**Hand-over after the customer visit: floor robot for an existing dock**

The customer moulds plastics and assembles small household appliances. It already sells a docking station and needs the robot for it: a round robot vacuum with an extending roller mop, for homes with hard floors and some carpet. Users complain of dirty strips along skirtings and of damp carpets. Volume is 300,000 a year. It is a mid-priced product, so cost matters, but edge cleaning and suction sell it.

**Needs**
- Pass under furniture 110 mm high and between chair legs 400 mm apart. Mass up to 5.5 kg.
- Mop to within 10 mm of a skirting on the mop's side, and survive knocking into furniture.
- Keep the wet mop off carpet with 8 mm pile. Lift the dry brushes at least 5 mm clear of a wet floor.
- Cross 18 mm door sills and travel at 0.25 m/s.
- Suction of at least 20 kPa at the fan.
- Hold 200 ml of dust and 100 ml of clean water. Collect the dirty water separately.
- Rated 14.4 V and 130 W, to suit cells they already buy. Run 35 minutes at that power.
- Someone will step on it: 250 N anywhere on top, with no lasting damage.
- Indoor use with hair, grit and splashes. Household safety to IEC 60335-2-2.

**The dock, which is fixed** (seen from behind the robot, heights from the floor)
- Charging pins 84 mm either side of centre, 26 mm up; 20 V, 2 A.
- Water filling 82 mm left of centre, 81 mm up. Waste draining on the centreline, 23.5 mm up.
- Dust is drawn out through the belly, 32 mm behind the robot's centre.
- A 38 kHz infrared beacon guides docking.

**Their limits**
Mouldings must need no machining after the tool, and they want few moving mould parts. Final assembly is by hand.

The designer's answer:

## What the house does to it

The robot is specified at 4.95 kg. With 0.25 kg of dust and 0.11 kg of water it weighs 5.31 kg, or 52 N. Three load cases matter most:

- **Sill:** a 70 mm wheel against an 18 mm edge has a lever of √(35² − 17²) = 30.6 mm. With all the weight on two wheels, each needs 26 N × 30.6 mm = 0.80 N·m.
- **Foot over one wheel:** 250 + 26 = 276 N.
- **Blocked inlet:** the fan's 24.8 kPa acts on a bin lid of about 65 × 104 mm, which is 168 N.

## Placing a lidar, a mop and a bin in one low disc

The body is 98 mm high. The main brush lies between the drive wheels, with the bin above and behind it. The battery is in front, and the mop crosses the body behind the wheels.

| Choice | Taken | Rejected | Why it loses |
|---|---|---|---|
| Lidar | In the nose, behind a slot | Turret on the lid | The turning head is 13 mm high, so even with its base sunk in, the robot would be 111 mm |
| Mop reach | Roller slides out 60 mm | Fixed roller | At the roller's axis the wall lies 31 mm inside the body's widest line |
| Roller motor | Inside the roller | Behind its inner end | With the mop in, a 65 mm motor would reach y = 134; the clean tank starts at 95 |
| Mop lift | Crank under a hook | Rack and pinion | A meshed rack would stop the mop following the floor |

The nose position costs the lidar its rear view. It sees about 160° forward, less two posts.

## Mopping up to the skirting

The roller is 46 mm in diameter and 180 mm long. Run out, it ends at y = −176 and its cover at −184, so 8 mm of floor stays dry beside a wall.

The carriage runs on two 4 mm ground rods, with bearings spread over 122 mm. A small gearmotor gives 0.045 N·m on a 4.2 mm pinion radius: 10.7 N. The fixed rack is itself held by a spring that yields at an estimated 11 N, so a knock pushes the mop in by up to 15 mm. The same spring limits the outward push, so rod friction and hose drag together must stay below it, to be measured over the full stroke.

The cassette floats on two guide pins, from 3 mm below its normal height to 10.5 mm above. Weight and a spring press the roller down with an estimated 6.7 N. At a friction coefficient of 1 that takes 6.7 N × 23 mm = 0.15 N·m, against 0.2 rated; the rest is left for the scraper's drag, which a bench trial must find. The crank has a 7 mm throw and starts 26° below level, so it lifts 7 + 7 sin 26° = 10.1 mm. It then turns away and leaves the mop free.

## Wheels that drop, climb and get stood on

A sill higher than the 12 mm under the belly can carry the body and leave rigid wheels hanging. Each gear case is therefore a swing arm, 60 mm from pivot to axle, that drops 30°, or 30 mm. An 18 N spring on a 28 mm horn presses the tyre down with 18 × 28 / 60 = 8.4 N, plus the arm's weight. That is less than the tyre's normal share, so on a level floor the arms rest on their upper stops.

Three spur stages (12:48, 12:48, 13:47) give 57.8:1. The motor makes about 12 mN·m per ampere (12 V at 9,500 rpm). At the 1.6 A limit and an assumed 75% efficiency the wheel gets 0.84 N·m. The sill needs 0.80, so there is almost no reserve; the current limit must rise before release.

At 0.8 N·m the last pinion's teeth carry 0.8 / 0.0188 = 43 N over 4.3 mm of face. That is roughly 35 to 40 MPa, high for damp nylon, and needs a life test at the raised limit, and a wider face if it fails.

With the foot load, the tyre's centre is 11.6 mm outside the outer bearing's centre. The flatted 6 mm axle sees 276 × 11.6 / 17.9 = 179 MPa, which stainless 303 bears, as it yields at roughly 240. The bearings are 13.9 mm apart, so the outer one takes 276 × 25.5 / 13.9 = 506 N, and the inner one 506 − 276 = 230 N. The inner one is a 686, rated at about 440 N static. A second 686 outside would have to take 525 N, so the outer one is a 626, rated at roughly 900 N, in a 19 mm seat in the arm's cover. The arm's upper stop, a toe 22 mm ahead of the pivot, takes 276 × 60 / 22 = 753 N. Its 4 × 12.5 mm root sees roughly 100 MPa, about the strength of damp PA6-GF30, so the toe must be thickened. The foot load must still be tried over a wheel.

## Brushes that leave the wet

The main brush frame swings on pins 52 mm ahead of the brush. A cam with a 2 mm throw pushes a horn 26 mm above the pins and raises the brush about 7 mm. A rubber bellows keeps the air path closed. The side brush and its gearbox rise 10 mm on two pins, by rack and pinion.

## One air path, two water paths

Air passes brush, bellows, bin, filter and fan, then leaves through a foam-lined channel. Guard bars leave 3.8 mm gaps before the impeller. A flap under the bin is held shut by the fan's suction and opened by the dock's. With the inlet blocked, the lid's 2 mm polycarbonate sees roughly 14 MPa as a flat plate, against 60 at yield.

A dosing pump feeds 16 nozzles over the roller. A steel scraper strips the pile into a tray. The second pump moves only air: it draws on the dirty box, which draws on the tray, so hair never reaches a pump. A splash wall separates the pumps from the motors.

## Materials and tools at 300,000 a year

This volume pays for hardened moulds. Most open in two halves, with shut-off faces leaning 3°. Slides remain where a side opening leaves no choice, as in the rear wall, bumper and carriage.

| Family | Material | Process |
|---|---|---|
| Chassis, deck, bumper, rear wall | PC-ABS, mostly 3 mm | Injection moulding |
| Lids, mop housing, tanks | ABS | Injection moulding |
| Wheel housings, fan ducts, brush frame | PBT-GF30 | Injection moulding |
| Gear cases, hubs | PA6-GF30 | Injection moulding |
| Gears, racks, cam, crank | Acetal or PA6 | Injection moulding, gated clear of the teeth |
| Carriage | Acetal | Injection moulding, with slides for the rod bores |
| Dust bin, its lid | SAN, PC | Injection moulding |
| Tyres | TPU | Moulded over the hubs |
| Bellows, fan mount; boots, bung | EPDM; silicone | Rubber moulding |
| Brush and roller cores | ABS | Extruded tube, sawn |
| Roller pile | Felt | Die cut, wrapped |
| Axles; wheel and brush motor pinions | Stainless 303; brass | Turned, milled; turned, hobbed |
| Guide pins | Stainless 304 | Cold headed |
| Scraper, straps | Stainless, galvanised steel | Stamped |

Motors, fan, pumps, lidar, camera, sensors, bearings, rods and battery are bought.

## Leads that follow a moving mop

The mop's leads and hoses hang in loops above the carriage, long enough for the full stroke. All leads end in plugs on one main board. The charger takes the dock's 20 V and works with the robot switched off.

## Assembly and access

Wheel, brush and mop modules are built aside. Most then drop into the chassis from above; the mop cassette goes in from below, and its pins from above. Bin bay, fan, tank, pumps and board follow, then rear wall, deck and bumper. The deck's leads have slack, so they are plugged in with the deck held 100 mm up. Battery, bottom cover and side brush go on from below.

The user lifts out the bin, pulls off the dirty box and tray, and unlatches the mop's end cover to draw the roller.

## Check against the brief

| Target | Verdict |
|---|---|
| 110 mm high | Met: 98.3 with the trim |
| 400 mm wide | Met: 353 with the mop in, 361 with it out |
| 5.5 kg | Met on paper: 4.95 specified, 5.31 loaded; to be weighed |
| Mop within 10 mm of skirting | 8 mm with the cover touching the skirting; the robot must steer within 2 mm of it, to be tested |
| Knocks | Yielding mop and 4 mm of bumper travel; to be tested |
| 8 mm carpet | To be tested: 2 mm clear with the roller level and the tyres sunk to the backing, less what play in the guides lets one end hang |
| Brushes 5 mm up | Main brush met: 7 mm. The side brush rises 10 mm, but its bristles droop once off the floor; to be tested |
| 18 mm sill | To be tested: torque has no real reserve, and a square edge needs the tread blocks to hook on |
| 0.25 m/s | Met: 70π mm × 80 rpm = 0.29 m/s |
| 20 kPa | Met at the fan: rated 24.8; leakage to be tested |
| 200 ml dust, 100 ml water, waste kept apart | Met: about 220 and 110, and a separate dirty box |
| 14.4 V, 130 W, 35 minutes | Met with new cells: 60 × 14.4 × 6.4 / 130 = 42.5 minutes |
| 250 N foot | To be tested; over a wheel the outer bearing takes 506 N of its roughly 900, but the arm's toe must first be thickened |
| Dock | Positions met: contacts 84 mm out and 18 to 33 up, filling 82 left and 81 up, drain central and 23.5 up, dust port 32 behind centre; docking to be tested |
| Hair, grit and splashes; IEC 60335-2-2 | To be tested |
| No machining of mouldings, few mould slides, assembly by hand | First met: bores are cored and screws cut their own threads; the second only in part, so the customer must say before moulds are ordered whether the slides that remain are few enough; the third to be tried out |
| Mid-range cost | Not costed; needs quotes for moulds and bought parts before release |

Two further points remain. The mop's spring pushes off the middle of its short guides, which may cock at the lowest float: their friction must be worked out, and the bushes lengthened, at some cost in float, if they jam. The brass pinions are 0.02 mm tight on the motor shafts, so the press must bear on the shaft's tail and not on the motor's can. On the wheel motors the encoder covers that tail, so their maker presses the pinions on before fitting it.

design.py (build123d, millimetres) builds the pieces and their assembly, and ends with product, the parts list, where each made piece names the folder of its shop programs. Its other words: bodies: what moves as one, the first standing still; joins: how the copies of a body hold; joints: a tree, each at 0 in the pose drawn; stops: copies that meet at the end of a range; couples: gears, screws, belts and cables; followers: pushed along until they touch; rolls: how it runs on the floor; springs: their two ends; cables: drawn only; order: each copy with the way it comes from, and how far; show: about six seconds of the product at work; along: threaded on before the wire is fixed; bends: pressed aside as the other moves; yearly: how many are made in a year; spec: the ratings, loads, sizes and flows of such a product; drives: what moves each axis; tools: tool points with their payload. Part 1 of 5:

FILE: design.py
"""Round robot vacuum with an extending roller mop. x forward, y left, z up; the mop is run out."""

import math

from build123d import *


# Moulding
WALL = 3.0  # chassis, deck, lids and outer shells
THIN = 2.0  # inner parts
DRAFT = 1.0
DEEP_DRAFT = 0.6
SHUT_OFF = 3.0  # lean of edges at which the mould's halves close on each other
FILLET, THIN_FILLET = WALL / 2, THIN / 2  # inside corners
PILOT, CLEAR, BOSS = 2.4, 3.2, 6.0  # for 2.9 tapping screws
SMALL_PILOT, SMALL_CLEAR, SMALL_BOSS = 1.85, 2.4, 5.5  # for 2.2 tapping screws
TIGHT, PIN_TIGHT = 0.05, 0.02  # nip of seats and of the thin gear pins; shoulders and blind holes, not the nip, keep them in place
GLUE = 0.08  # play of glued seats
PIN_DRAFT = 0.6
GATE_ROOM = 0.6  # for the stub of a gate
LEAD_IN, PEG_D, PEG_L, PEG_PLAY = 0.4, 2, 3.5, 0.15  # chamfer of seats; pegs that place the gear covers
PIN_PAD, PIN_FLOOR = 0.6, 0.4  # the pad behind a blind hole, and the hole's floor from the wall's outside

# Skin
HEIGHT = 98
SKIRT_Z, SKIRT_R, LEAN = 16, 175.7, 4.5
RIM_Z, RIM_R, RIM_ROUND = 97.5, 162, 6
LIP, LIP_Z = 0.8, 21
CHIN_X, CHIN_ANGLE, CHIN_LIP = 166, 28, (26, 320)  # the skirt rises at the front; top and radius of the lip over it
REAR_END_X, REAR_END_ROUND = -17, 1.5
GROOVE_Z = 88
LID_R, LID_SEAM_X, SEAM_GAP = 157, -86, 0.4
LID_GATE_Y, COVER_GATE_Y = 0, 20  # on the edges that face each other
LID_Z = HEIGHT - WALL
TRIM_X, TRIM_W, TRIM_TAIL, TRIM_TIP = 94, 10, 52, (116, 27)
LOUVRE_X, LOUVRE_TOP, LOUVRE_PITCH, LOUVRE_H, LOUVRES, OPEN_LOUVRES = (-50, -28), 74, 4.8, 2.6, 10, 7
SLOT_Y, SLOT_Z, SLOT_POST_Y, SLOT_R = 79, (42, 62), 44, 161
SLOT_RIB, SLOT_RIB_H = [(152, 80), (160, 45), (140, 45), (130, 80)], 1.5
PANEL_Y, PANEL_Z = 25, (58, 82)
NOTCH_ANGLE, NOTCH_Z, NOTCH_TOP, NOTCH_FOOT, NOTCH_FRONT = -39.5, 41, 22, 37, (-77.5, -94)
WINDOW_MOUTH, WINDOW_FLOOR, WINDOW_Y = (5, 63, 25, 62), (17, 57, 30, 59), -156
RECESS_SEAMS = [(22, 0.8), (28, 0.4)]  # height and depth of the steps behind the side brush
MOP_GATE = (-125.5, -57.5, 69)
BUMP = 4  # bumper travel

# Chassis and deck
BELLY_Z, CHASSIS_R = 12, 165.5
FLOOR_Z = BELLY_Z + WALL
DECK_R, DECK_Z, DECK_SEAT_Z = 156.5, LID_Z - WALL, 90
DECK_GATE = (30, 0)
APRON_R, APRON_Z, APRON_END_X = 162.5, 25, REAR_END_X + 0.4
RIB, DECK_RIB, DECK_RIB_PITCH, DECK_RIB_Z, DECK_LEG = 2.4, 1.8, 12, 89, (-15, 45, 147)  # the legs pass a foot on the lid to the wheel housings
CROSS_RIBS = [(-54.5, -11, (-88, -69, -60), 30), (-54.5, -35, (-140, -129, -118), 32), (-54.5, -11, (-52, -33, 33), 20.8), (-54.5, 48, (-95.5,), 30),
              (53, 81, (13, 30), 45), (-139.5, -127.5, (-54, -42, -16, 55), 68)]  # from x, to x, at y, top
LONG_RIBS = [(-102, -57, (-40, -12), 30), (-7, 31.2, (53.7,), 45), (59, 99.8, (-11.8,), 72), (99, 103, (-11.8,), 34)]  # from y, to y, at x, top; the last two keep the pumps' leaks from the motors
REAR_TOWERS = [(-135, 70), (-135, -70), (-45, 143), (-59, -138)]
FRONT_TOWERS = [(60, 137), (60, -137), (132, 68)]
LID_MAGNETS = [(-70, 105), (-70, -122), (85, 105), (85, -105)]
MAGNET_RING, MAGNET_RECESS, LID_SLACK = 9, 9.4, 0.9  # the slack takes up the scatter between the lid's rings and the deck's recesses
COVER_MAGNETS = [(-138, 32), (-138, -32)]
COVER_SCREWS = [(74, 6), (112, -60), (104, 98), (133, 81)]
BATTERY_WELL, BATTERY_ROOF, BATTERY_TOP = (83, 122, -50, 88.3), 50.4, 53
BATTERY_SIZE = (37, 135, 37)
CONNECTOR_AT, CONNECTOR_EARS, CONNECTOR_EAR_Z, BLADE_PITCH = (102.5, 75), 14, 59, 5
NOSE = [(147, 6), (170, 6), (170, 24)]  # the wedge taken off the front, so that it rides up a sill
COVER_SKID, COVER_SKID_Y = [(152, 10), (143, 4.5), (131, 4.5), (112, 10)], 21.5  # these lift the caster onto a sill of 20
BELLY_SKID, BELLY_SKID_Y = [(77, 12), (58, 8), (54, 8), (53.5, 12)], 68  # and these lead it to the brush frame, which swings up
FIN_Y, FIN_X, FIN_T, FIN_POST_Y = 156, 4, 1.5, (155, 163.5)  # a wheel's well stops the bumper sideways while the other fin still lies 3 on its post
FINS = [(1, 24.6), (-1, 24.6), (-1, 64.55)]  # side and top: the bumper's ends slide on two posts and under the deck's apron
CLIFFS = [(146, 29, 0), (146, -29, 0), (100, 123, -39), (100, -123, 39), (-29, 156.4, 0), (-29, -156.4, 0)]  # the last two look down outside and behind the tyres
CLIFF_SIZE = (12, 6, 8)
CARPET_AT, CARPET_D = (61, 22), 10
EDGE_AT, EDGE_SEAT_Z = (68, -147.5), 21
EAR_Y, EAR_W, EAR_Z, PEG_X = 59, 13, 17.5, 147
BUMP_SWITCH_X, BUMP_SWITCH_Z = 132.5, 21.5
BUMP_SPRING, BUMP_SPRING_Y, BUMP_SPRING_Z, BUMP_SPRING_X = (6, 0.45), 42, 24, (140, 164)
CONTACT_ANGLE, CONTACT_R, CONTACT_Z = 151, 162, 34
CONTACT_W, CONTACT_T, CONTACT_TAIL, CONTACT_REACH, CONTACT_DROP = 12, 0.5, 4, 10.5, 16
BEACON_Y, BEACON_Z, BEACON_D = 25, 80, 6  # receivers of the dock's beacon
SPEAKER_AT, SPEAKER_D = (2, 122), 36
POWER_AT, POWER_Z, POWER_PANEL = (66, -92), 91, 1.6

# Drive wheels
WHEEL_D, WHEEL_W, WHEEL_Y, HUB_D, TREAD_BLOCKS = 70, 22, 125, 58, 18
AXLE_Z = WHEEL_D / 2
PIVOT_X, ARM_Y, ARM_DEPTH, ARM_DROP = 65, 105.5, 16.5, 30
FINE, COARSE = 0.6, 0.8  # modules
MOTOR_TEETH, FIRST_TEETH, SECOND_TEETH, AXLE_TEETH = 12, (48, 12), (48, 13), 47
SHIFT = 0.3  # added to pinions and taken from their wheels
FIRST_X = -FINE * (MOTOR_TEETH + FIRST_TEETH[0]) / 2
SECOND_X = FIRST_X - FINE * (FIRST_TEETH[1] + SECOND_TEETH[0]) / 2
AXLE_X = SECOND_X - COARSE * (SECOND_TEETH[1] + AXLE_TEETH) / 2
ARM_OUTLINE = [(0, 0, 17.5), (AXLE_X, 0, 22.5)]
ARM_EARS, ARM_PEGS = [(-83, 0), (-14, 19.5), (-14, -19.5)], [(-24, 19.5), (-24, -19.5)]
SLEEVE_D, STUB_D = 32, 10
TRUNNIONS = [(SLEEVE_D + 0.4, 99, 107), (STUB_D + 0.3, 125, 130.2)]  # the seats of the arm: diameter, from y, to y
AXLE_D, AXLE_L, AXLE_FLAT, AXLE_JOURNAL, AXLE_CHAMFER, AXLE_TAP = 6, 32.5, 5.3, 5, 0.4, (7.5, 9)
HORN_TIP, HORN_EYE, HORN_Z = (10, 43), (8, 28), 14.5
WELL = [(-24, 104.6), (85.5, 104.6), (85.5, 127), (48.5, 127), (48.5, 149), (-32.5, 149)]
WELL_STEP_Y, SHELF_Y = 116, 123.5  # the spring's post stands on a shelf between these
WELL_TOP = 74
WELL_SCREWS, WELL_TIES = [(-31, 107), (77, 134), (91.5, 98.5)], [(4, 0), (0, -4), (-4, 4)]
WHEEL_SPRING, SPRING_X, SPRING_POST_D = (8.5, 1.0), (-25, 69.5), 5.4
SPRING_POST = (SPRING_X[0] - SPRING_POST_D / 2 - 0.15, ARM_Y + HORN_Z)
DROP_SWITCH_AT, DROP_SWITCH_PITCH, DROP_SWITCH_T = (43, 115.5), 6.5, 5.8
MOTOR_SCREW, MOTOR_PAD, PINION_BORE, PINION_W = 8, 0.5, 2.28, 5
GEAR_PIN_L, GEAR_PIN_Z = 16, (PIN_FLOOR, THIN)
SECOND_W = 8.9  # the second cluster runs against a boss of the cover, inside its gate

# Caster, and a tail roller that clears a level floor
CASTER_X, CASTER_TRAIL, CASTER_D, CASTER_W, FORK_W = 144, 7, 20, 13.4, 14.6  # the rollers' side play is more than their gates' stubs
STEM_D, STEM_L, STEM_Z = 4, 14.5, 35.6
CASTER_PIN_D, CASTER_PIN_L = 3, 20
TAIL_X, TAIL_Z, TAIL_D, TAIL_SCREWS = -152, 7.5, 12, [(-136.5, 28), (-136.5, -28)]

# Main brush
BRUSH_X, BRUSH_Z, BRUSH_D, BRUSH_Y = 22, 20, 40, (-85, 79.5)
BRUSH_CORE_D, BLADE_L, BLADE_TWIST = 20, 80, 95
DOVETAIL = [(12.2, 1.3), (14.5, 0.8)]  # radius and half width at the foot and the neck of a bristle strip
STRIP_X, STRIP_T, STRIP_TOP, STRIP_Y = 2.6, 1.2, 4.8, (-84, 76)
HOOD_R, HOOD_Y, HOOD_FOOT = 25, (-89, 84), 6
MOUTH, MOUTH_TOP = (0.3, 13.7, -22, 22), 47.5
BRUSH_PIVOT, BRUSH_ARM_Y, BRUSH_SWING = (74, 24), 38, (-1.1, 8.1)  # it may sink 1 mm, so that its weight keeps it on the floor
HOOKS = [(1, 58), (1, -58), (-1, 40), (-1, -40)]
HOOK_W, HOOK_REACH = 7.5, HOOD_R + 1.3
BRUSH_TEETH, BRUSH_OUT_TEETH, BRUSH_CASE_ANGLE, BRUSH_CASE_DEPTH = (48, 24), 48, 70, 12.3
BRUSH_CLUSTER_X = FINE * (BRUSH_TEETH[1] + BRUSH_OUT_TEETH) / 2
BRUSH_MOTOR_X = BRUSH_CLUSTER_X + FINE * (MOTOR_TEETH + BRUSH_TEETH[0]) / 2
BRUSH_MOUNTS = [(19, -21.5), (1.5, -28.5)]
BRUSH_EARS, BRUSH_PEGS, BRUSH_PILOT = [*BRUSH_MOUNTS, (48, -12.5), (-8, 16.5)], [(10, 18), (33, -18.7)], 5.4
BRUSH_OUTLINE = [(0, 0, 17.5), (*BRUSH_MOUNTS[1], 3), (BRUSH_MOTOR_X, 0, 14.5), (BRUSH_CLUSTER_X, 0, 17.5)]
CAM_AT, CAM_R, CAM_THROW, CAM_RISE = (66, -33, 50), 6, 2, 140
PLATFORM = (CAM_AT[0] - 13.5, BATTERY_WELL[0] - 1, CAM_AT[1] + 3, CAM_AT[1] + 27)  # under the lift's motor
BELLOWS_WALL, BELLOWS_FOOT = 1, 44.5

# Side brush
SIDE_AT, SIDE_HUB_D, SIDE_HUB_Z, SIDE_RECESS_R = (118, -94), 25, (8, 39.5), 20
SIDE_ARM = [(8, 7, 11.5), (17, 6.5, 10), (25, 2, 7.3), (32, -6, 6.6), (36, -15, 6.2), (37, -24, 5.6)]
TUFT_TIPS = [(7, -86), (24, -93)]  # short enough to pass the drive wheel
SIDE_CASE_Z, SIDE_CASE_DEPTH, SIDE_MODULE = 41, 12, 0.5
SIDE_MOTOR_L, SIDE_MOTOR_SCREW, SIDE_PINION_BORE = 18.4, 8.5, 1.92
SIDE_MOTOR_TEETH, SIDE_TEETH, SIDE_OUT_TEETH, SIDE_SHIFT = 10, (56, 10), 46, 0.4
SIDE_ANGLES = (135, 160)
SIDE_EARS, SIDE_PEGS = [(-9, -12.2), (-12, 27.6), (13, 8)], [(2.5, -14.4), (-37.5, 9.3)]
SIDE_GUIDES, SIDE_REST = [(14, 21), (-32, 34.5)], (-13.8, -15.8)  # the rack pulls 8 from the line of the two pins
SIDE_LIFT_AT = (106, -52.5, 61)
LIFT = 10  # side brush and mop

# Small gearmotors, racks and guide pins
N20_W, N20_H, N20_L, STRAP_PITCH, STRAP_GAP = 12, 10, 24, 19, 0.8  # a 1 mm rubber pad is squeezed into the gap
N20_GRIP = {"y": 10, "x": 14}
LIFT_TEETH, LIFT_HUB_Z, LIFT_CAM_Z = 14, 1.1, 7
LIFT_R = FINE * LIFT_TEETH / 2
RACK_RISE, RACK_W, RACK_HOLE = 18, 6, 8.3
GUIDE_D, GUIDE_BUSH, GUIDE_THREAD, GUIDE_SOCKET = 5, 12.5, (3, 0.5, 5.5), (2.5, 2.5)  # thread, pitch and length; hexagon and its depth
GUIDE_L = LIFT + GUIDE_BUSH
INSERT_D, INSERT_L = 4, 6
KEEPER_REACH = 6.5

# Mop
MOP_X, MOP_END_Y, MOP_SEAM_Y, MOP_INNER_Y, MOP_TOP, MOP_SEAM_Z = (-124, -59), -184, -170, 9, 58, 30
MOP_STROKE, MOP_GIVE = 60, 15  # a knock of over 11 N pushes it in against a spring
MOP_FLOAT = (-3, LIFT + 0.5)  # it follows the floor between these, with 6.7 N from its weight and a spring, centred on the roller
ROLLER_X, ROLLER_D, ROLLER_Y, ROLLER_CORE_D, ROLLER_BORE, BARREL_D = -98, 46, (-176, 4), 40, 37, 33.8
ROLLER_Z, PILE_WRAP = ROLLER_D / 2, 359.7
LOBE_R, DISC_D = 21, 32
PLUG_TIP = 4.8  # the roller's journal ends short of the cover, which leaves room for its gate's stub
END_SLOTS = [(-116.5, 47.5), (-82, 47.5)]
LATCH_Z, LATCH_Y, LATCH_X, LATCH_T, LATCH_ROOT_Z = (33, 44), (-179, -171), -63.3, 1.1, 52.2
CATCH_X, CATCH_Y = -62.6, (-163, -161)
TRAY_Z, TRAY_HOOKS, TRAY_HOOK_Z = 8, (-125, -45), 40
SCRAPER_X, SCRAPER_T, SCRAPER_SCREWS = (-77, -63.2), 0.8, [(-65.8, y) for y in (-150, -85, -20)]
WASTE_AT, WASTE_RISER, FEED_AT, FEED_TOP = (-68, -3), (-80, -3), (-104, -5), MOP_TOP + 7
NOZZLE_FORKS, NOZZLE_PITCH, NOZZLE_D, LANE_PITCH, LANE_W = 4, 10, 0.8, 2.4, 1
NOZZLE_BAR, NOZZLE_T, NOZZLE_PEGS = (-116.5, -101, -164.5, -1), 2.5, [(-104, -150), (-109, -5)]
BARREL_SCREWS = [(-17, 12.5), (0, 21), (17, 12.5)]
MOP_MOTOR_Y, MOP_MOTOR_PCD, BARREL_END, SEAL_Z, DOG_Z = -66, 22, 3.2, 2.1, (8, 15)
MOP_GUIDES = [(-94, -101.5), (-81, -46)]
MOP_SPRING, MOP_SPRING_AT, MOP_SPRING_TOP, SPRING_TOWER_D = (10, 0.6), (-94, -116), 88, 14.6
TUNNEL, TUNNEL_Z = (-127, -56, -190, 91), 69
ROOF_Z = TUNNEL_Z + WALL
RUB_RIBS = [(-1, -98), (-1, 0), (1, -105), (1, 0)]  # they take the roller's drag and knocks off the guide pins
CARRIAGE = (-122, -66, -100, 23)
ROD_X, ROD_Y, ROD_Z, ROD_D = (-116, -72), (-107, 89), 74, 4
ROD_PLAY = 0.5  # between each end of a guide rod and its saddle
MOP_LIFT_AT, MOP_SLIDE_AT = (-96, -67, 78.5), (-67, -24, 82)
CRANK_THROW, CRANK_ANGLE, CRANK_PIN_D = 7, -26, 5
LIFT_HOOK_AT, LIFT_HOOK_W, LIFT_HOOK_Y = (-92.5, -90.3), 11, (-94, -83.5, -77.5)  # heel, inside of the upright, tip
SLIDE_RACK_X, SLIDE_RACK_Z, SLIDE_RACK_SCREWS, SPIGOT_D = -61, 73.5, (-37, 65), 4.4
GIVE_SPRING, GIVE_SPRING_Y, GIVE_SPRING_Z = (6.5, 0.75), (-120, -60), 79

# Air path
BAY, BAY_STEP_X, BAY_Z = (-53.5, 21, -55, 58), -10.3, (21, 60, DECK_Z)
BAY_SCREWS = [(-32, 40), (-32, -40)]
BIN_SWITCH_AT, BIN_SWITCH_SIZE = (-22, 46), (8, 6, 5.5)
BIN_PLAY, BIN_Z = 0.7, (26, 63.5, 88)
FLAP_X = (-44, -9)  # hinge edges of the emptying flap and the inlet flap
FLAP_SIZE, FLAP_STUD = (24, 46), (4.5, 14)
EMPTYING_PORT = (FLAP_X[0] - 1, FLAP_X[0] + FLAP_SIZE[0] + 1, -24, 24)
FAN_X, FAN_Z, FAN_D, FAN_Y = -22, 61.5, 52, -62
GUARD_D, GUARD_WINDOW, GUARD_BAR, GUARD_PITCH, GUARD_FLAT = 46, 36, 1.2, 5, 1
OUTLET_AT, OUTLET_D, OUTLET_RIM, SPOUT_Y, COLLAR_Y = ((BAY[0] + BAY_STEP_X) / 2, FAN_Z), 24, 3, -55.3, -54.2
FILTER_Y, FILTER_T = -48.2, 17.5
FILTER_X, FILTER_Z = (-15.8, 15.8, 47), (0.2, 38.2, 57.3)  # an L that fills the bin's end, and fits one way only
BIN_LID_Z, BIN_LUG_Z, BIN_LUG_Y, BIN_NOTCH_Y = BIN_Z[2] + 1.35, 80, 3, 8  # the lid squeezes 2 mm of foam
YOKE = (-4, 0, 59.5, 67.6)
DUCT_Y, CHANNEL, CHANNEL_Z, FLARE_Y = (-101, -56), (-52, -35.5, -175, -85), (33, 80), -152.5
DUCT_INLET_D = FAN_D - 1.4
DUCT_EARS = [(11.5, -66), (11.5, -90), (-31, -108.5)]
DUCT_SCREWS = [(-43.5, -105), (-43.5, -150)]

# Water path
TANK, TANK_R, TANK_Z = (-122, -56, 95), 162, (16, 78)
TANK_SCREWS = [(-94, 88), (-49, 112)]
ELBOWS, ELBOW_Z = [(-108, 104, 205), (-74, 106, -45)], 84  # inlet and outlet, with the way each points
PUMPS, PUMP_D, AIR_VENT_AT = [(-24, 85), (-42, 72)], 17, (-16, 61)  # air, water
DIP_Z = (20, 74)
BOX_Y, BOX_Z, BOX_FRONT_X = 60, (16, 72), -142.5
PORT_AT, PORT_Y, PORT_Z, PORT_SEAT_Z = (-135, 14), 13, 61, 55
NIPPLE_D, BEAD_D = 6.5, 6.8
BUNG_AT, BUNG_D = (-39, 35), 30
FILL_AT, DRAIN_Z, VALVE_D, DRAIN_D = (82, 81), 23.5, 8, 10
LEVELS = [(-135, 45, 55), (-48.5, 127, 29)]  # screws of the sensors: dirty box full, clean tank empty
BREATHER_AT = (-64, 135)

# Sensors and boards
TRAY_FLOOR_Z, LIDAR_TRAY_SCREWS = 37.5, [(128.5, 49), (128.5, -49)]
LIDAR_X, LIDAR_EAR_Y, LIDAR_EAR_Z = 142, 20.5, 43.5
CAMERA_SCREWS, CAMERA_Z = [(128.5, 30), (128.5, -30)], 65.5
BOARD_T, BOARD_Z = 1.6, 70
BOARD_OUTLINE = [(26, -96), (72, -96), (72, -60), (100, -60), (100, -53), (123, -53), (123, 82), (105, 100), (56, 100), (56, 38), (26, 38)]
MODULE_AT, MODULE_SIZE = (51, -10), (40, 40, 3)
SINK_SIZE, SINK_Y, SINK_BASE, SINK_FIN, SINK_FINS = (46, 65, 14), -5.5, 4, 2, 9
BOARD_SCREWS = [(60, -55), (60, 55), (118, -16), (112, 83)]
KEY_BOARD, KEY_PEGS, KEY_SOCKET = (58, 124, -35, 35), [(64, 28), (64, -28)], (100, 22)
SOCKETS = {  # on the main board: x, y, turn
    "battery": (96, 87, 0), "thermistor": (118.5, 76, 270), "dock": (53.5, -65.5, 0), "fan": (39, -47, 0),
    "right wheel": (76, -54.5, 0), "left wheel": (78, 94.5, 0), "main brush": (48, 32.5, 0), "side brush": (93, -54.5, 0), "mop roller": (62, 94.5, 0),
    "side brush lift": (112, -39, 0), "brush lift": (79, -31, 90), "mop lift": (60.5, 67, 90), "mop slide": (60.5, 81, 90), "air pump": (70, 67, 90), "water pump": (70, 80, 90),
    "right sensors": (112, -48, 0), "left sensors": (118.5, 66, 270), "edge sensor": (118.5, -28, 270), "camera": (118.5, -4, 270), "lidar": (118.5, 36, 270), "keys": (118.5, 51, 270), "speaker": (35, 33, 0), "power switch": (79.5, 68, 90),
    "rear sensors": (64.5, -65.5, 0), "tank sensors": (83, 27, 0)}


def polar(r, angle, about=(0, 0)):
    return about[0] + r * math.cos(math.radians(angle)), about[1] + r * math.sin(math.radians(angle))


def skin_r(z):
    return SKIRT_R - (z - SKIRT_Z) * math.tan(math.radians(LEAN))


CAM_CENTRE = polar(CAM_THROW, CAM_RISE)
SIDE_CLUSTER = polar(SIDE_MODULE * (SIDE_TEETH[1] + SIDE_OUT_TEETH) / 2, SIDE_ANGLES[0])
SIDE_MOTOR = polar(SIDE_MODULE * (SIDE_MOTOR_TEETH + SIDE_TEETH[0]) / 2, SIDE_ANGLES[1], SIDE_CLUSTER)
SIDE_OUTLINE = [(0, 0, 14.5), (*SIDE_CLUSTER, 17), (*SIDE_MOTOR, 13)]
SIDE_RACK = (SIDE_LIFT_AT[0] + LIFT_R + RACK_HOLE, SIDE_LIFT_AT[1] - RACK_W)
SIDE_GUIDE_PLACES = [(SIDE_AT[0] + x, SIDE_AT[1] + y) for x, y in SIDE_GUIDES]
SPIGOT_PLACES = [(SLIDE_RACK_X, y) for y in SLIDE_RACK_SCREWS]
CLIFF_PLACES = [Location((x, y, 0), (0, 0, turn)) for x, y, turn in CLIFFS]
CRANK_PIN = polar(CRANK_THROW, CRANK_ANGLE)
PORTS = [(PORT_AT[1] + side * PORT_Y, PORT_Z) for side in (-1, 1)]  # air, waste


# ---------------------------------------------------------------- sketch outlines and features

def poly(*points, r=0):
    turn = sum(a[0] * b[1] - b[0] * a[1] for a, b in zip(points, [*points[1:], points[0]]))
    face = Face(Wire.make_polygon(points if turn > 0 else points[::-1]))
    return face.fillet_2d(r, face.vertices()) if r else face


def rect(x0, x1, y0, y1, r=0):
    return poly((x0, y0), (x1, y0), (x1, y1), (x0, y1), r=r)


def grown(box, by):
    return box[0] - by, box[1] + by, box[2] - by, box[3] + by


def disc(d, x=0, y=0):
    return Face(Wire.make_circle(d / 2, Plane((x, y, 0))))


def discs(d, points):
    return [disc(d, x, y) for x, y in points]


def hexagon(across, x=0, y=0):
    return poly(*[polar(across / math.sqrt(3), 60 * k, (x, y)) for k in range(6)])


def flatted(d, over):
    """A D section with its flat toward +y."""
    return common(disc(d), rect(-d, d, -d, over - d / 2))


def hull(*circles):
    """The outline of a belt round circles (x, y, r) that are listed anticlockwise."""
    pairs = list(zip(circles, [*circles[1:], circles[0]]))
    ways = [math.degrees(math.atan2(b[1] - a[1], b[0] - a[0]) - math.acos((a[2] - b[2]) / math.dist(a[:2], b[:2]))) for a, b in pairs]
    edges = []
    for (a, b), way, onward in zip(pairs, ways, [*ways[1:], ways[0]]):
        edges.append(Edge.make_line(polar(a[2], way, a), polar(b[2], way, b)))
        edges.append(Edge.make_three_point_arc(*(polar(b[2], way + (onward - way) % 360 * f, b) for f in (0, 0.5, 1))))
    return Face(Wire(edges))


def merged(first, *others):
    return first.fuse(*others).faces()[0]


def common(a, b):
    both = a.intersect(b)
    return (both.solids() or both.faces())[0]


def gear(module, teeth, shift=0.0):
    """20 degree involute teeth, the first on +x, thinned by 0.08 module."""
    pitch = module * teeth / 2
    base, tip, root = pitch * math.cos(math.radians(20)), pitch + module * (0.95 + shift), pitch - module * (1.25 - shift)
    involute = lambda r: math.tan(a := math.acos(min(base / r, 1))) - a
    half = lambda r: math.degrees(module * (math.pi / 2 + 2 * shift * math.tan(math.radians(20)) - 0.08) / (2 * pitch) + involute(pitch) - involute(r))
    low = base if base > root + 0.05 else root
    edges = []
    for k in range(teeth):
        at = lambda r, side, tooth=k: polar(r, 360 * tooth / teeth + side * half(r))
        flank = (low, (low + tip) / 2, tip)
        edges += [Edge.make_line(at(root, -1), at(low, -1))] if low > root else []
        edges += [Edge.make_three_point_arc(*(at(r, -1) for r in flank)), Edge.make_line(at(tip, -1), at(tip, 1)), Edge.make_three_point_arc(*(at(r, 1) for r in flank[::-1]))]
        edges += [Edge.make_line(at(low, 1), at(root, 1))] if low > root else []
        edges.append(Edge.make_line(at(root, 1), at(root, -1, k + 1)))
    return Face(Wire(edges))


def rack_points(first, count):
    """(along, above the pitch line) of rack teeth, the first centred on `first`."""
    half = lambda h: FINE * (math.pi / 4 - 0.05) - h * math.tan(math.radians(20))
    low, high = -1.25 * FINE, 0.95 * FINE
    return [(first + k * math.pi * FINE + side * half(h), h) for k in range(count) for side, h in ((-1, low), (-1, high), (1, high), (1, low))]


def prism(face, start, end, draft=DRAFT, along="z", r=0):
    """The outline, full size at `start`, drawn to `end`, narrowing by the draft and rounded there by `r`. Along x it is (y, z), along y it is (x, z)."""
    plane, start, end = {"z": (Plane.XY, start, end), "x": (Plane.YZ, start, end), "y": (Plane.XZ, -start, -end)}[along]
    solid = Solid.extrude(face, (0, 0, end - start))
    if draft:
        sides = [f for f in solid.faces() if f.geom_type != GeomType.PLANE or abs(f.normal_at().Z) < 0.5]
        solid = solid.draft(sides, Plane.XY, math.copysign(1, end - start) * draft)
    if r:
        solid = solid.fillet(r, solid.faces().sort_by(Axis.Z)[-1 if end > start else 0].edges())
    return solid.moved(plane.location * Location((0, 0, start)))


def pad(faces, start, end, draft=DRAFT, along="z", mode=Mode.ADD, r=0):
    add([prism(face, start, end, draft, along, r) for face in (faces if isinstance(faces, list) else [faces])], mode=mode)


def pocket(faces, start, end, draft=DRAFT, along="z", r=0):
    pad(faces, start, end, draft, along, Mode.SUBTRACT, r)


def inside_corners(part):
    """The edges at which two faces of the part meet in a hollow corner."""
    faces = {}
    for face in part.faces():
        for edge in face.edges():
            faces.setdefault(edge, []).append(face)
    return ShapeList(edge for edge, pair in faces.items() if -175 < pair[0].normal_at(edge @ 0.5).get_signed_angle(pair[-1].normal_at(edge @ 0.5), edge % 0.5) < -40)


def roots(part, *levels):
    """The inside corners that lie level at these heights."""
    return inside_corners(part).filter_by(lambda edge: any(abs((edge @ 0.2).Z - z) + abs((edge @ 0.7).Z - z) < 0.01 for z in levels))


def holes(d, points, start, end, along="z"):
    pocket(discs(d, points), start, end, 0, along)


def seats(d, points, mouth, floor):
    """Bores with a lead-in."""
    holes(d, points, mouth, floor)
    pocket(discs(d + 2 * LEAD_IN, points), mouth, mouth + math.copysign(LEAD_IN, floor - mouth), 45)


def turned(*points):
    """The outline (r, z) revolved about z."""
    return Solid.revolve(poly(*points).moved(Plane.XZ.location), 360, Axis.Z)


def skin(inset=0.0):
    """The cone of the outer wall."""
    return turned((0, 0), (skin_r(0) - inset, 0), (skin_r(110) - inset, 110), (0, 110))


def pilots(points, mouth, floor, small=False):
    """Cored holes for tapping screws, no deeper than their screws need."""
    depth = min(abs(floor - mouth), 8 if small else 10)
    pocket(discs(SMALL_PILOT if small else PILOT, points), mouth, mouth + math.copysign(depth, floor - mouth), PIN_DRAFT)


def waisted(d, points, start, end):
    """Bores cored from both ends, with the diameter `d` where the two pins meet."""
    for mouth in (start, end):
        pocket(discs(d, points), (start + end) / 2, mouth, -PIN_DRAFT)


def screw_bosses(points, base, top, small=False, floor=None):
    """Bosses whose pilot holes may reach down to `floor`."""
    pad(discs(SMALL_BOSS if small else BOSS, points), top, base, -DEEP_DRAFT)
    pilots(points, top, base if floor is None else floor, small)


def towers(*groups):
    """Tall screw bosses, cored from the underside of the wall that they stand on. A group is their places, that wall's top and their own."""
    bosses = [(9 if top - base > 40 else 7, place, base, top) for places, base, top in groups for place in places]
    add([prism(disc(d, *place), top, base - 1, -DRAFT) for d, place, base, top in bosses])
    add([prism(disc(d - 3.5, *place), top - 9, base - WALL - 1, -DRAFT) for d, place, base, top in bosses], mode=Mode.SUBTRACT)
    add([prism(disc(PILOT, *place), top, top - 10, PIN_DRAFT) for _, place, _, top in bosses], mode=Mode.SUBTRACT)


def n20_middle(at, along):
    """Where a small gearmotor is gripped, with x across it; its shaft points to -y or +x."""
    return Location((at[0], at[1] + N20_GRIP["y"], 0)) if along == "y" else Location((at[0] - N20_GRIP["x"], at[1], 0), (0, 0, 90))


def n20_cradle(at, along, base):
    """Two cheeks with pilot holes for the strap, ribs under the motor, and one that stands between its can and its encoder."""
    low, top, tail = at[2] - N20_H / 2, at[2] + N20_H / 2 + STRAP_GAP, N20_L - N20_GRIP[along]
    with Locations(n20_middle(at, along)):
        pad([rect(x - 3.45, x + 3.45, -3.5, 3.5, 1.5) for x in (-STRAP_PITCH / 2, STRAP_PITCH / 2)], base, top, 0.5)
        pad(rect(-3.3, 3.3, tail + 0.05, tail + 1.85), base, low + 2.3, 0.5)
        if low > base:
            pad([rect(-7, 7, y - 0.8, y + 0.8) for y in (-2, 2)], base, low, 0.5)
        pilots([(-STRAP_PITCH / 2, 0), (STRAP_PITCH / 2, 0)], top, base, small=True)


def fin(outline, y, root, tip):
    """A rib 2.4 thick at its root, with its side view (x, z)."""
    return common(prism(poly(*outline), y - 2, y + 2, 0, "y"), prism(rect(-200, 200, y - 1.2, y + 1.2), root, tip))


def saddles(ends, z, base, play=0.0):
    """Seats for the ends (x, y, way, side) of 4 mm rods that run on toward `way` in y, each with a boss for its keeper at `side` in x."""
    r = ROD_D / 2 + play
    pad([rect(x - 4.2, x + 4.2, *sorted((y - 2 * way, y + 6 * way))) for x, y, way, _ in ends], base, z + r)
    screw_bosses([(x + side * KEEPER_REACH, y + 3 * way) for x, y, way, side in ends], base, z + r, small=True, floor=min(base, z - 5))
    add([prism(merged(disc(2 * r, x, z), rect(x - r, x + r, z, z + 4)), y - play * way, y + 7 * way, 0, "y") for x, y, way, _ in ends], mode=Mode.SUBTRACT)


def sensor_socket(size):
    """A low wall on the floor, in which a sensor is glued."""
    body = (-size[0] / 2, size[0] / 2, -size[1] / 2, size[1] / 2)
    pad(rect(*grown(body, 1.4), 1.5), FLOOR_Z, FLOOR_Z + 3, 0)
    pocket(rect(*grown(body, GLUE / 2)), FLOOR_Z + 3, FLOOR_Z, 0)


# ---------------------------------------------------------------- outer shell

def wall_section(bevel, *inner_rim):
    """The wall with its rounded rim, from the skirt's edge, which rises by `bevel`; `inner_rim` closes it inside the rim's top."""
    crown = RIM_Z - 0.8
    outer, inner = (skin_r(crown), crown), (skin_r(crown - WALL) - WALL, crown - WALL + 0.2)
    face = poly((SKIRT_R - WALL, SKIRT_Z), (SKIRT_R, SKIRT_Z + bevel), outer, (RIM_R, RIM_Z), *inner_rim, inner)
    for corner, radius in ((outer, RIM_ROUND), (inner, RIM_ROUND - WALL - 0.7)):
        face = face.fillet_2d(radius, [face.vertices().sort_by_distance(corner)[0]])
    return face.moved(Plane.XZ.location)


def window_plug(inset=0.0):
    """The funnel of the side window, less `inset` all round."""
    rings = [rect(*grown(box, -inset), r).moved(Plane.XZ.offset(-y).location).outer_wire() for box, y, r in ((WINDOW_MOUTH, -179, 3.5 - inset), (WINDOW_FLOOR, WINDOW_Y - inset, 3.5 - inset))]
    return Solid.make_loft(rings, ruled=True)


def panel_plug():
    return prism(rect(-PANEL_Y, PANEL_Y, *PANEL_Z, 1.5), 176, 155, DRAFT, "x")


def chin(rise=0.0):
    """The wedge taken off the front of the skirt, which leads a sill onto the nose."""
    z = lambda x: SKIRT_Z + rise + (x - CHIN_X) * math.tan(math.radians(CHIN_ANGLE))
    return prism(poly((CHIN_X - 6, z(CHIN_X - 6)), (180, z(CHIN_X - 6)), (180, z(180))), -100, 100, 0, "y")


def make_bumper():
    with BuildPart() as bumper:
        add(Solid.revolve(wall_section(0.3, (RIM_R, RIM_Z - WALL + 0.2)).rotate(Axis.Z, -90), 180, Axis.Z))
        # raised lip along the skirt, round the brush notch and over the chin
        band = turned((SKIRT_R - 1, SKIRT_Z + 0.18), (SKIRT_R + LIP, SKIRT_Z + 0.4), (SKIRT_R + LIP, LIP_Z - 0.4), (skin_r(LIP_Z) - 1, LIP_Z + 0.5))
        add(common(band, prism(rect(0, 190, -190, 190), 0, 30, 0)))
        arch = common(disc(2 * CHIN_LIP[1], 0, CHIN_LIP[0] - CHIN_LIP[1]), rect(-62, 62, 18, 30))
        for outline, start, end in ((poly((-143.5, 18), (-75.5, 18), (-91, NOTCH_Z + 4), (-132, NOTCH_Z + 4)), 95, 170), (arch, 160, 180)):
            add(common(skin(-LIP + 0.1).cut(skin(1)), prism(outline, start, end, DEEP_DRAFT, "x")))
        # lidar slot with its ledges, posts and ribs
        ledges = prism(rect(-SLOT_Y - THIN, SLOT_Y + THIN, SLOT_Z[0] - THIN, SLOT_Z[1] + THIN, 6), 176, 135, DRAFT, "x")
        hollow = prism(disc(2 * SLOT_R), 0, 110, 0)
        add(common(ledges, skin(1).cut(hollow)))
        pocket(rect(-SLOT_Y, SLOT_Y, *SLOT_Z, 4), 176, 130, DRAFT, "x")
        for y in (-SLOT_POST_Y, SLOT_POST_Y):
            add(common(prism(rect(y - 1.7, y + 1.7, SLOT_Z[0] - 1, SLOT_Z[1] + 1), 150, 176, DRAFT, "x"), skin(0.5).cut(hollow)))
            rib = prism(poly(*[(x, math.copysign(reach, y)) for x, reach in SLOT_RIB]), SLOT_Z[0] - 1, SLOT_Z[0] + SLOT_RIB_H, 0)
            add(rib.cut(hollow))
        add([panel_plug(), window_plug()], mode=Mode.SUBTRACT)
        # the notch for the side brush; its front edge runs along the mould's pull
        notch = prism(poly((-NOTCH_FOOT - 3.6, SKIRT_Z - 6), (NOTCH_FOOT + 12, SKIRT_Z - 6), (NOTCH_FOOT + 12, NOTCH_Z), (-NOTCH_TOP, NOTCH_Z), r=2), 178, 158, 3, "x").rotate(Axis.Z, NOTCH_ANGLE)
        add(common(notch, prism(poly((-170, SKIRT_Z - 6), (NOTCH_FRONT[0], SKIRT_Z - 6), (NOTCH_FRONT[1], NOTCH_Z + 3), (-170, NOTCH_Z + 3)), 178, 90, DRAFT, "x")), mode=Mode.SUBTRACT)
        # guide fins and ears, switch flags and spring pegs
        add([common(prism(rect(*sorted((side * FIN_Y, side * 180)), top - FIN_T, top), FIN_X, 80, -0.5, "x"), skin(1.2)) for side, top in FINS])
        for side in (-1, 1):
            y, spring = side * EAR_Y, side * BUMP_SPRING_Y
            inside = [prism(rect(y - EAR_W / 2, y + EAR_W / 2, EAR_Z - 1.25, EAR_Z + 1.25), 168, PEG_X - 5.5, 0.5, "x"),
                      prism(rect(y - 1, y + 1, BUMP_SWITCH_Z + 3.5, BUMP_SWITCH_Z + 8.5), 168, BUMP_SWITCH_X + 10.8, 0.5, "x")]  # the flag cuts the beam after 1.3 mm
            for half, end in ((3.6, BUMP_SPRING_X[1]), (2.3, BUMP_SPRING_X[1] - 9)):
                cross = merged(rect(spring - half, spring + half, BUMP_SPRING_Z - 0.8, BUMP_SPRING_Z + 0.8), rect(spring - 0.8, spring + 0.8, BUMP_SPRING_Z - half, BUMP_SPRING_Z + half))
                inside.append(prism(cross, 171, end, 0.5, "x"))
            add([common(solid, skin(1.2)) for solid in inside])
            pocket(hull((PEG_X, y, 2.1), (PEG_X + BUMP, y, 2.1)), EAR_Z - 2, EAR_Z + 2, 0)
        add(chin(), mode=Mode.SUBTRACT)
    return bumper.part


def make_side_window():
    with BuildPart() as window:
        add(common(window_plug(), skin(0.3)))
        add(window_plug(1.6), mode=Mode.SUBTRACT)
        fillet(inside_corners(window.part), 0.8)
    return window.part


def make_camera_panel():
    middle = sum(PANEL_Z) / 2
    with BuildPart() as panel:
        add(common(panel_plug(), skin(-LIP).cut(skin(WALL))))
        lenses = discs(8, [(-10, middle - 2), (0, middle - 2), (10, middle - 2)]) + discs(3, [(-20, middle + 6), (20, middle + 6)])
        add([prism(lens, 176, 165, DRAFT, "x").cut(skin(0.2)) for lens in lenses], mode=Mode.SUBTRACT)
    return panel.part


def return_r(z):
    """The inner edge of the returns at the rear wall's ends."""
    return DECK_R + 0.5 + (GROOVE_Z - z) * math.tan(math.radians(SHUT_OFF))


def make_rear_wall():
    lip = [(RIM_R - 0.3, DECK_SEAT_Z), (DECK_R + 0.5, DECK_SEAT_Z), (DECK_R + 0.5, GROOVE_Z), (RIM_R + 1.5, GROOVE_Z), (RIM_R + 1.8, RIM_Z - WALL)]
    with BuildPart() as wall:
        add(Solid.revolve(wall_section(0, *lip), 360, Axis.Z))
        fillet(roots(wall.part, DECK_SEAT_Z), 0.8)
        # returns that close both ends
        ends = turned((return_r(SKIRT_Z), SKIRT_Z), (SKIRT_R - 1, SKIRT_Z), (skin_r(92) - 1, 92), (RIM_R + 3, RIM_Z - 1.5), (RIM_R + 1, RIM_Z - 1.5), (RIM_R + 1, GROOVE_Z + 1), (DECK_R + 0.5, GROOVE_Z + 1), (DECK_R + 0.5, GROOVE_Z))
        add(ends.cut(prism(rect(-200, REAR_END_X - WALL + 1, -200, 200), SKIRT_Z - 1, HEIGHT)))
        pad(rect(-200, REAR_END_X + 1, -200, 200), SKIRT_Z - 1, HEIGHT, mode=Mode.INTERSECT)
        end_faces = [face for face in wall.faces() if face.bounding_box().min.X > REAR_END_X - 1]
        fillet([edge for face in end_faces for edge in face.edges() if math.hypot((edge @ 0.5).X, (edge @ 0.5).Y) > RIM_R + 0.5 and (edge @ 0.5).Z > SKIRT_Z + 1 and edge.length > 2], REAR_END_ROUND)
        fillet(inside_corners(wall.part).filter_by(lambda edge: edge.bounding_box().size.Z > 50), THIN_FILLET)
        # screw ears
        pad([hull((x, y, 4.5), (*polar(DECK_R + 2, math.degrees(math.atan2(y, x))), 4)) for x, y in REAR_TOWERS], GROOVE_Z, DECK_SEAT_Z, 0)
        holes(CLEAR, REAR_TOWERS, GROOVE_Z, DECK_SEAT_Z)
        pocket(rect(MOP_GATE[0] - 1, MOP_GATE[1] + 1, -190, -100), SKIRT_Z - 1, MOP_GATE[2])
        for k in range(LOUVRES):
            z = LOUVRE_TOP - k * LOUVRE_PITCH
            slots = [prism(rect(*LOUVRE_X, z - LOUVRE_H / 2, z + LOUVRE_H / 2), side * 180, side * 155, 0, "y") for side in (-1, 1)]
            add(slots if k < OPEN_LOUVRES else [slot.cut(skin(1)) for slot in slots], mode=Mode.SUBTRACT)
        # openings for the dirty box, contacts, fill valve and beacon receivers
        pocket(rect(-190, -150, -BOX_Y - 1.6, BOX_Y + 1.6), SKIRT_Z - 1, BOX_Z[1] + 0.6)
        with Locations(Rot(0, 0, CONTACT_ANGLE), Rot(0, 0, -CONTACT_ANGLE)):
            pocket(rect(165, 180, -7, 7), SKIRT_Z - 1, CONTACT_Z + 1.5)
        holes(VALVE_D + 0.1, [FILL_AT], -165, -140, "x")
        holes(BEACON_D + GLUE, [(-BEACON_Y, BEACON_Z), (BEACON_Y, BEACON_Z)], -175, -160, "x")
    return wall.part


def trim_outline(grow=0.0):
    r = TRIM_W / 2 + grow
    tips = [(TRIM_TAIL, 0), (TRIM_TIP[0], -TRIM_TIP[1]), TRIM_TIP]
    ways = [math.degrees(math.atan2(y, x - TRIM_X)) for x, y in tips]
    points = []
    for tip, way, onward in zip(tips, ways, [*ways[1:], ways[0]]):
        gap, end = (onward - way) % 360, polar(r, way, tip)
        points += [polar(r, way - 90, end), polar(r, way + 90, end), polar(r / math.sin(math.radians(gap / 2)), way + gap / 2, (TRIM_X, 0))]
    return poly(*points, r=3)


def top_plate(x0, x1, magnets):
    """A part of the round top, with rings that hold its magnets and centre it."""
    pad(disc(2 * LID_R), LID_Z, HEIGHT, 0)
    add(turned((LID_R - 5, HEIGHT), (LID_R - 2, HEIGHT - 0.4), (LID_R - 0.6, HEIGHT - 1.1), (LID_R, LID_Z + 0.5), (LID_R + 1, LID_Z + 0.5), (LID_R + 1, HEIGHT + 1), (LID_R - 5, HEIGHT + 1)), mode=Mode.SUBTRACT)
    pad(rect(x0, x1, -170, 170), LID_Z - 1, HEIGHT + 1, 0, mode=Mode.INTERSECT)
    pad(discs(MAGNET_RING, magnets), LID_Z, LID_Z - 1, 0)
    holes(6 + GLUE, magnets, LID_Z - 1, LID_Z + 1)


def seam_notch(y):
    """Room under the edge of the seam for the stub of the gate that faces it."""
    reach = SEAM_GAP / 2 + GATE_ROOM
    pocket(rect(LID_SEAM_X - reach, LID_SEAM_X + reach, y - 7.5, y + 7.5), LID_Z, HEIGHT - 1, SHUT_OFF)


def make_lid():
    with BuildPart() as lid:
        top_plate(LID_SEAM_X + SEAM_GAP / 2, 170, LID_MAGNETS)
        seam_notch(COVER_GATE_Y)
        pocket(trim_outline(0.3), HEIGHT, HEIGHT - 1, 0)
        # room for the stubs of the deck's gate and the trim's
        pocket(disc(12, *DECK_GATE), LID_Z, LID_Z + GATE_ROOM, 70)
        pocket(disc(5, TRIM_X), HEIGHT - 1, HEIGHT - 1 - GATE_ROOM, 30)
    return lid.part


def make_rear_top_cover():
    with BuildPart() as cover:
        top_plate(-170, LID_SEAM_X - SEAM_GAP / 2, COVER_MAGNETS)
        seam_notch(LID_GATE_Y)
    return cover.part


def make_trim():
    with BuildPart() as trim:
        pad(trim_outline(), HEIGHT - 1, HEIGHT + 0.3, 5)
    return trim.part


def apron_span():
    """The room in front of the apron's two ends."""
    return prism(rect(APRON_END_X, 200, -200, 200), DECK_Z, APRON_Z - 1, SHUT_OFF)


def apron_notches():
    """The apron is open at the lidar, the camera, the side window and the side brush."""
    notches = [(rect(110, 190, -SLOT_Y - 7, SLOT_Y + 7), CAMERA_Z + 1, 0), (rect(115, 185, -36.5, 36.5), GROOVE_Z - 2.5, 0),
               (rect(WINDOW_MOUTH[0] - 6.5, 75.5, -190, -130), WINDOW_MOUTH[3] + 3, 0), (rect(150, 190, -32, 32), 72, NOTCH_ANGLE)]
    return [prism(outline, top, APRON_Z - 1, -SHUT_OFF).rotate(Axis.Z, turn) for outline, top, turn in notches]

def make_deck():
    top, magnets, screws = LID_Z, LID_MAGNETS + COVER_MAGNETS, REAR_TOWERS + FRONT_TOWERS
    lines = [k * DECK_RIB_PITCH for k in range(-12, 13)]
    with BuildPart() as deck:
        # a grid of ribs, clear of the mop, the bin, the fan and all that is fixed to the deck
        pad([rect(at - DECK_RIB / 2, at + DECK_RIB / 2, -160, 160) for at in lines if at > -30] + [rect(-30, 160, at - DECK_RIB / 2, at + DECK_RIB / 2) for at in lines], DECK_Z, DECK_RIB_Z, 0)
        pad(disc(2 * DECK_R - 4), DECK_Z, DECK_RIB_Z, 0, mode=Mode.INTERSECT)
        pocket([rect(-31, 29, -103, 103), rect(28, KEY_BOARD[1] + 1, -41, 41), rect(POWER_AT[0] - 12, POWER_AT[0] + 12, POWER_AT[1] - 9, POWER_AT[1] + 10), disc(SPEAKER_D + 2, *SPEAKER_AT), *discs(10, screws)], DECK_Z, DECK_RIB_Z, 0)
        add(turned((0, DECK_Z), (DECK_R - WALL, DECK_Z), (DECK_R - WALL + 0.1, DECK_SEAT_Z + 0.2), (DECK_R + 0.1, DECK_SEAT_Z + 0.2), (DECK_R, top), (0, top)))
        # the floor of the groove, and an apron behind the bumper
        foot = APRON_R + (GROOVE_Z - APRON_Z) * math.tan(math.radians(DRAFT))
        apron = turned((DECK_R - WALL + 0.6, DECK_SEAT_Z + 0.5), (DECK_R - WALL + 0.55, GROOVE_Z), (APRON_R - WALL, GROOVE_Z), (foot - WALL + 0.3, APRON_Z), (foot, APRON_Z), (APRON_R, DECK_SEAT_Z + 0.5))
        add(common(apron, apron_span()))
        add(apron_notches(), mode=Mode.SUBTRACT)
        pad([rect(*DECK_LEG[:2], y - RIB / 2, y + RIB / 2) for y in (-DECK_LEG[2], DECK_LEG[2])], DECK_Z, WELL_TOP + 0.3)
        pad(discs(10.4, screws), DECK_Z, DECK_SEAT_Z, 0)
        pocket(discs(7, screws), top, DECK_SEAT_Z + THIN)
        holes(CLEAR, screws, DECK_SEAT_Z, top)
        pad(discs(12.5, magnets), DECK_Z, DECK_Z - 2, 0)
        # one round recess places the lid, a slot keeps it from turning, and the front two are clear
        home, (x, y), *clear = LID_MAGNETS
        holes(MAGNET_RECESS, [home, *COVER_MAGNETS], top, top - 1)
        pocket([hull((x, y - LID_SLACK, MAGNET_RECESS / 2), (x, y + LID_SLACK, MAGNET_RECESS / 2)), *discs(MAGNET_RECESS + 2 * LID_SLACK, clear)], top, top - 1, 0)
        holes(6 + GLUE, magnets, top, top - 3)
        pocket([rect(*grown(BAY, -THIN), 3), rect(BAY[0], BAY[1], -BIN_NOTCH_Y, BIN_NOTCH_Y)], top, DECK_Z, 0)
        pad(disc(SPEAKER_D + 3.4, *SPEAKER_AT), DECK_Z, DECK_Z - 3, 0)
        holes(SPEAKER_D + 0.2, [SPEAKER_AT], DECK_Z, DECK_Z - 3)
        holes(3, [SPEAKER_AT] + [polar(r, 360 * k / n, SPEAKER_AT) for r, n in ((4.7, 6), (9.4, 12), (14, 18)) for k in range(n)], DECK_Z, top)
        pocket(hull((*SPEAKER_AT, 16.5), (SPEAKER_AT[0], 170, 16.5)), top, top - 1.5, 0)  # lets the sound out, and a fingernail under the lid
        with Locations(POWER_AT):  # well and cut-out of the power switch
            pad(rect(-13, 13, -10, 10, 3.5), DECK_Z, POWER_Z - POWER_PANEL, 0)
            pocket(rect(-11, 11, -8, 8, 1.5), top, POWER_Z)
            pocket(rect(-6.85, 6.85, -4.25, 4.25), POWER_Z, POWER_Z - POWER_PANEL, 0)
        pad(discs(3, KEY_PEGS), DECK_Z, DECK_Z - 3, 0)
        (x0, y0), (x1, y1) = MOP_GUIDES
        pocket(rect(x0 - 7, x1 + 6, y0 - 6, y1 + MOP_STROKE + 6, 3), DECK_Z, DECK_Z + 1, 0)  # room for the lifted mop's pins
    return deck.part


def well_outline(side, grow=0.0, step=WELL_STEP_Y):
    """The room of a wheel and its arm."""
    signs = [(-1, -1), (1, -1), (1, 1), (1, 1), (1, 1), (-1, 1), (-1, -1), (-1, -1)]
    corners = [*WELL, (WELL[-1][0], step), (WELL[0][0], step)]
    return poly(*[(x + a * grow, side * (y + b * grow)) for (x, y), (a, b) in zip(corners, signs)], r=2)


def trunnion_seats(side):
    return [prism(disc(d, PIVOT_X, AXLE_Z), side * near, side * far, 0, "y") for d, near, far in TRUNNIONS]


def side_recess(grow=0.0):
    """Room for the side brush's hub, open to the rim."""
    return hull((*SIDE_AT, SIDE_RECESS_R + grow), (*polar(40, NOTCH_ANGLE, SIDE_AT), SIDE_RECESS_R + 4 + grow))


def mouth_cone(inset=0.0):
    """The walls of the mop's tunnel and of the side brush's recess end on this cone."""
    return prism(disc(2 * (CHASSIS_R - inset)), BELLY_Z, ROOF_Z + 1, SHUT_OFF)


def ear_outline(y, grow=0.0):
    return rect(*grown((PEG_X - 11, 175, y - EAR_W / 2 - 0.6, y + EAR_W / 2 + 0.6), grow))


def ear_rooms():
    """The pockets in which the bumper's ears slide."""
    return [prism(ear_outline(y), EAR_Z + 1.45, BELLY_Z, -SHUT_OFF) for y in (-EAR_Y, EAR_Y)]


def chassis_wells():
    """The floor with its wells and ribs, still solid, and rounded in every inside corner."""
    with BuildPart() as wells:
        pad(rect(-200, 200, -200, 200), BELLY_Z, FLOOR_Z, 0)
        pad(rect(*grown(TUNNEL, WALL)), BELLY_Z, ROOF_Z)
        pad(rect(*grown(BATTERY_WELL, WALL), 4), BELLY_Z, BATTERY_TOP, DEEP_DRAFT)
        pad([well_outline(side, WALL) for side in (-1, 1)], AXLE_Z, BELLY_Z, -DEEP_DRAFT)
        pad(side_recess(WALL), BELLY_Z, SIDE_CASE_Z - 2)
        pad(disc(43, CASTER_X), BELLY_Z, 30)
        pad(rect(*PLATFORM), FLOOR_Z, CAM_AT[2] - N20_H / 2, DEEP_DRAFT)
        pad(rect(*grown(EMPTYING_PORT, THIN), 4), BELLY_Z, BAY_Z[0])
        for x0, x1, ys, top in CROSS_RIBS:
            pad([rect(x0, x1, y - RIB / 2, y + RIB / 2) for y in ys], FLOOR_Z, top, DEEP_DRAFT)
        for y0, y1, xs, top in LONG_RIBS:
            pad([rect(x - RIB / 2, x + RIB / 2, y0, y1) for x in xs], FLOOR_Z, top, DEEP_DRAFT)
        pad([rect(x, TUNNEL[0] - 1.5, y - 4.2, y + 4.2) for x, y in REAR_TOWERS[:2]], ROOF_Z, FLOOR_Z, -DRAFT)
        pad([rect(BATTERY_WELL[1] + 1, x, y - 2.8, y + 2.8) for x, y in LIDAR_TRAY_SCREWS], TRAY_FLOOR_Z, FLOOR_Z, -DEEP_DRAFT)
        fillet(inside_corners(wells.part).filter_by(lambda edge: abs((edge % 0.5).Z) > 0.9), FILLET)
        fillet(roots(wells.part, FLOOR_Z), RIB / 2)
    return wells.part
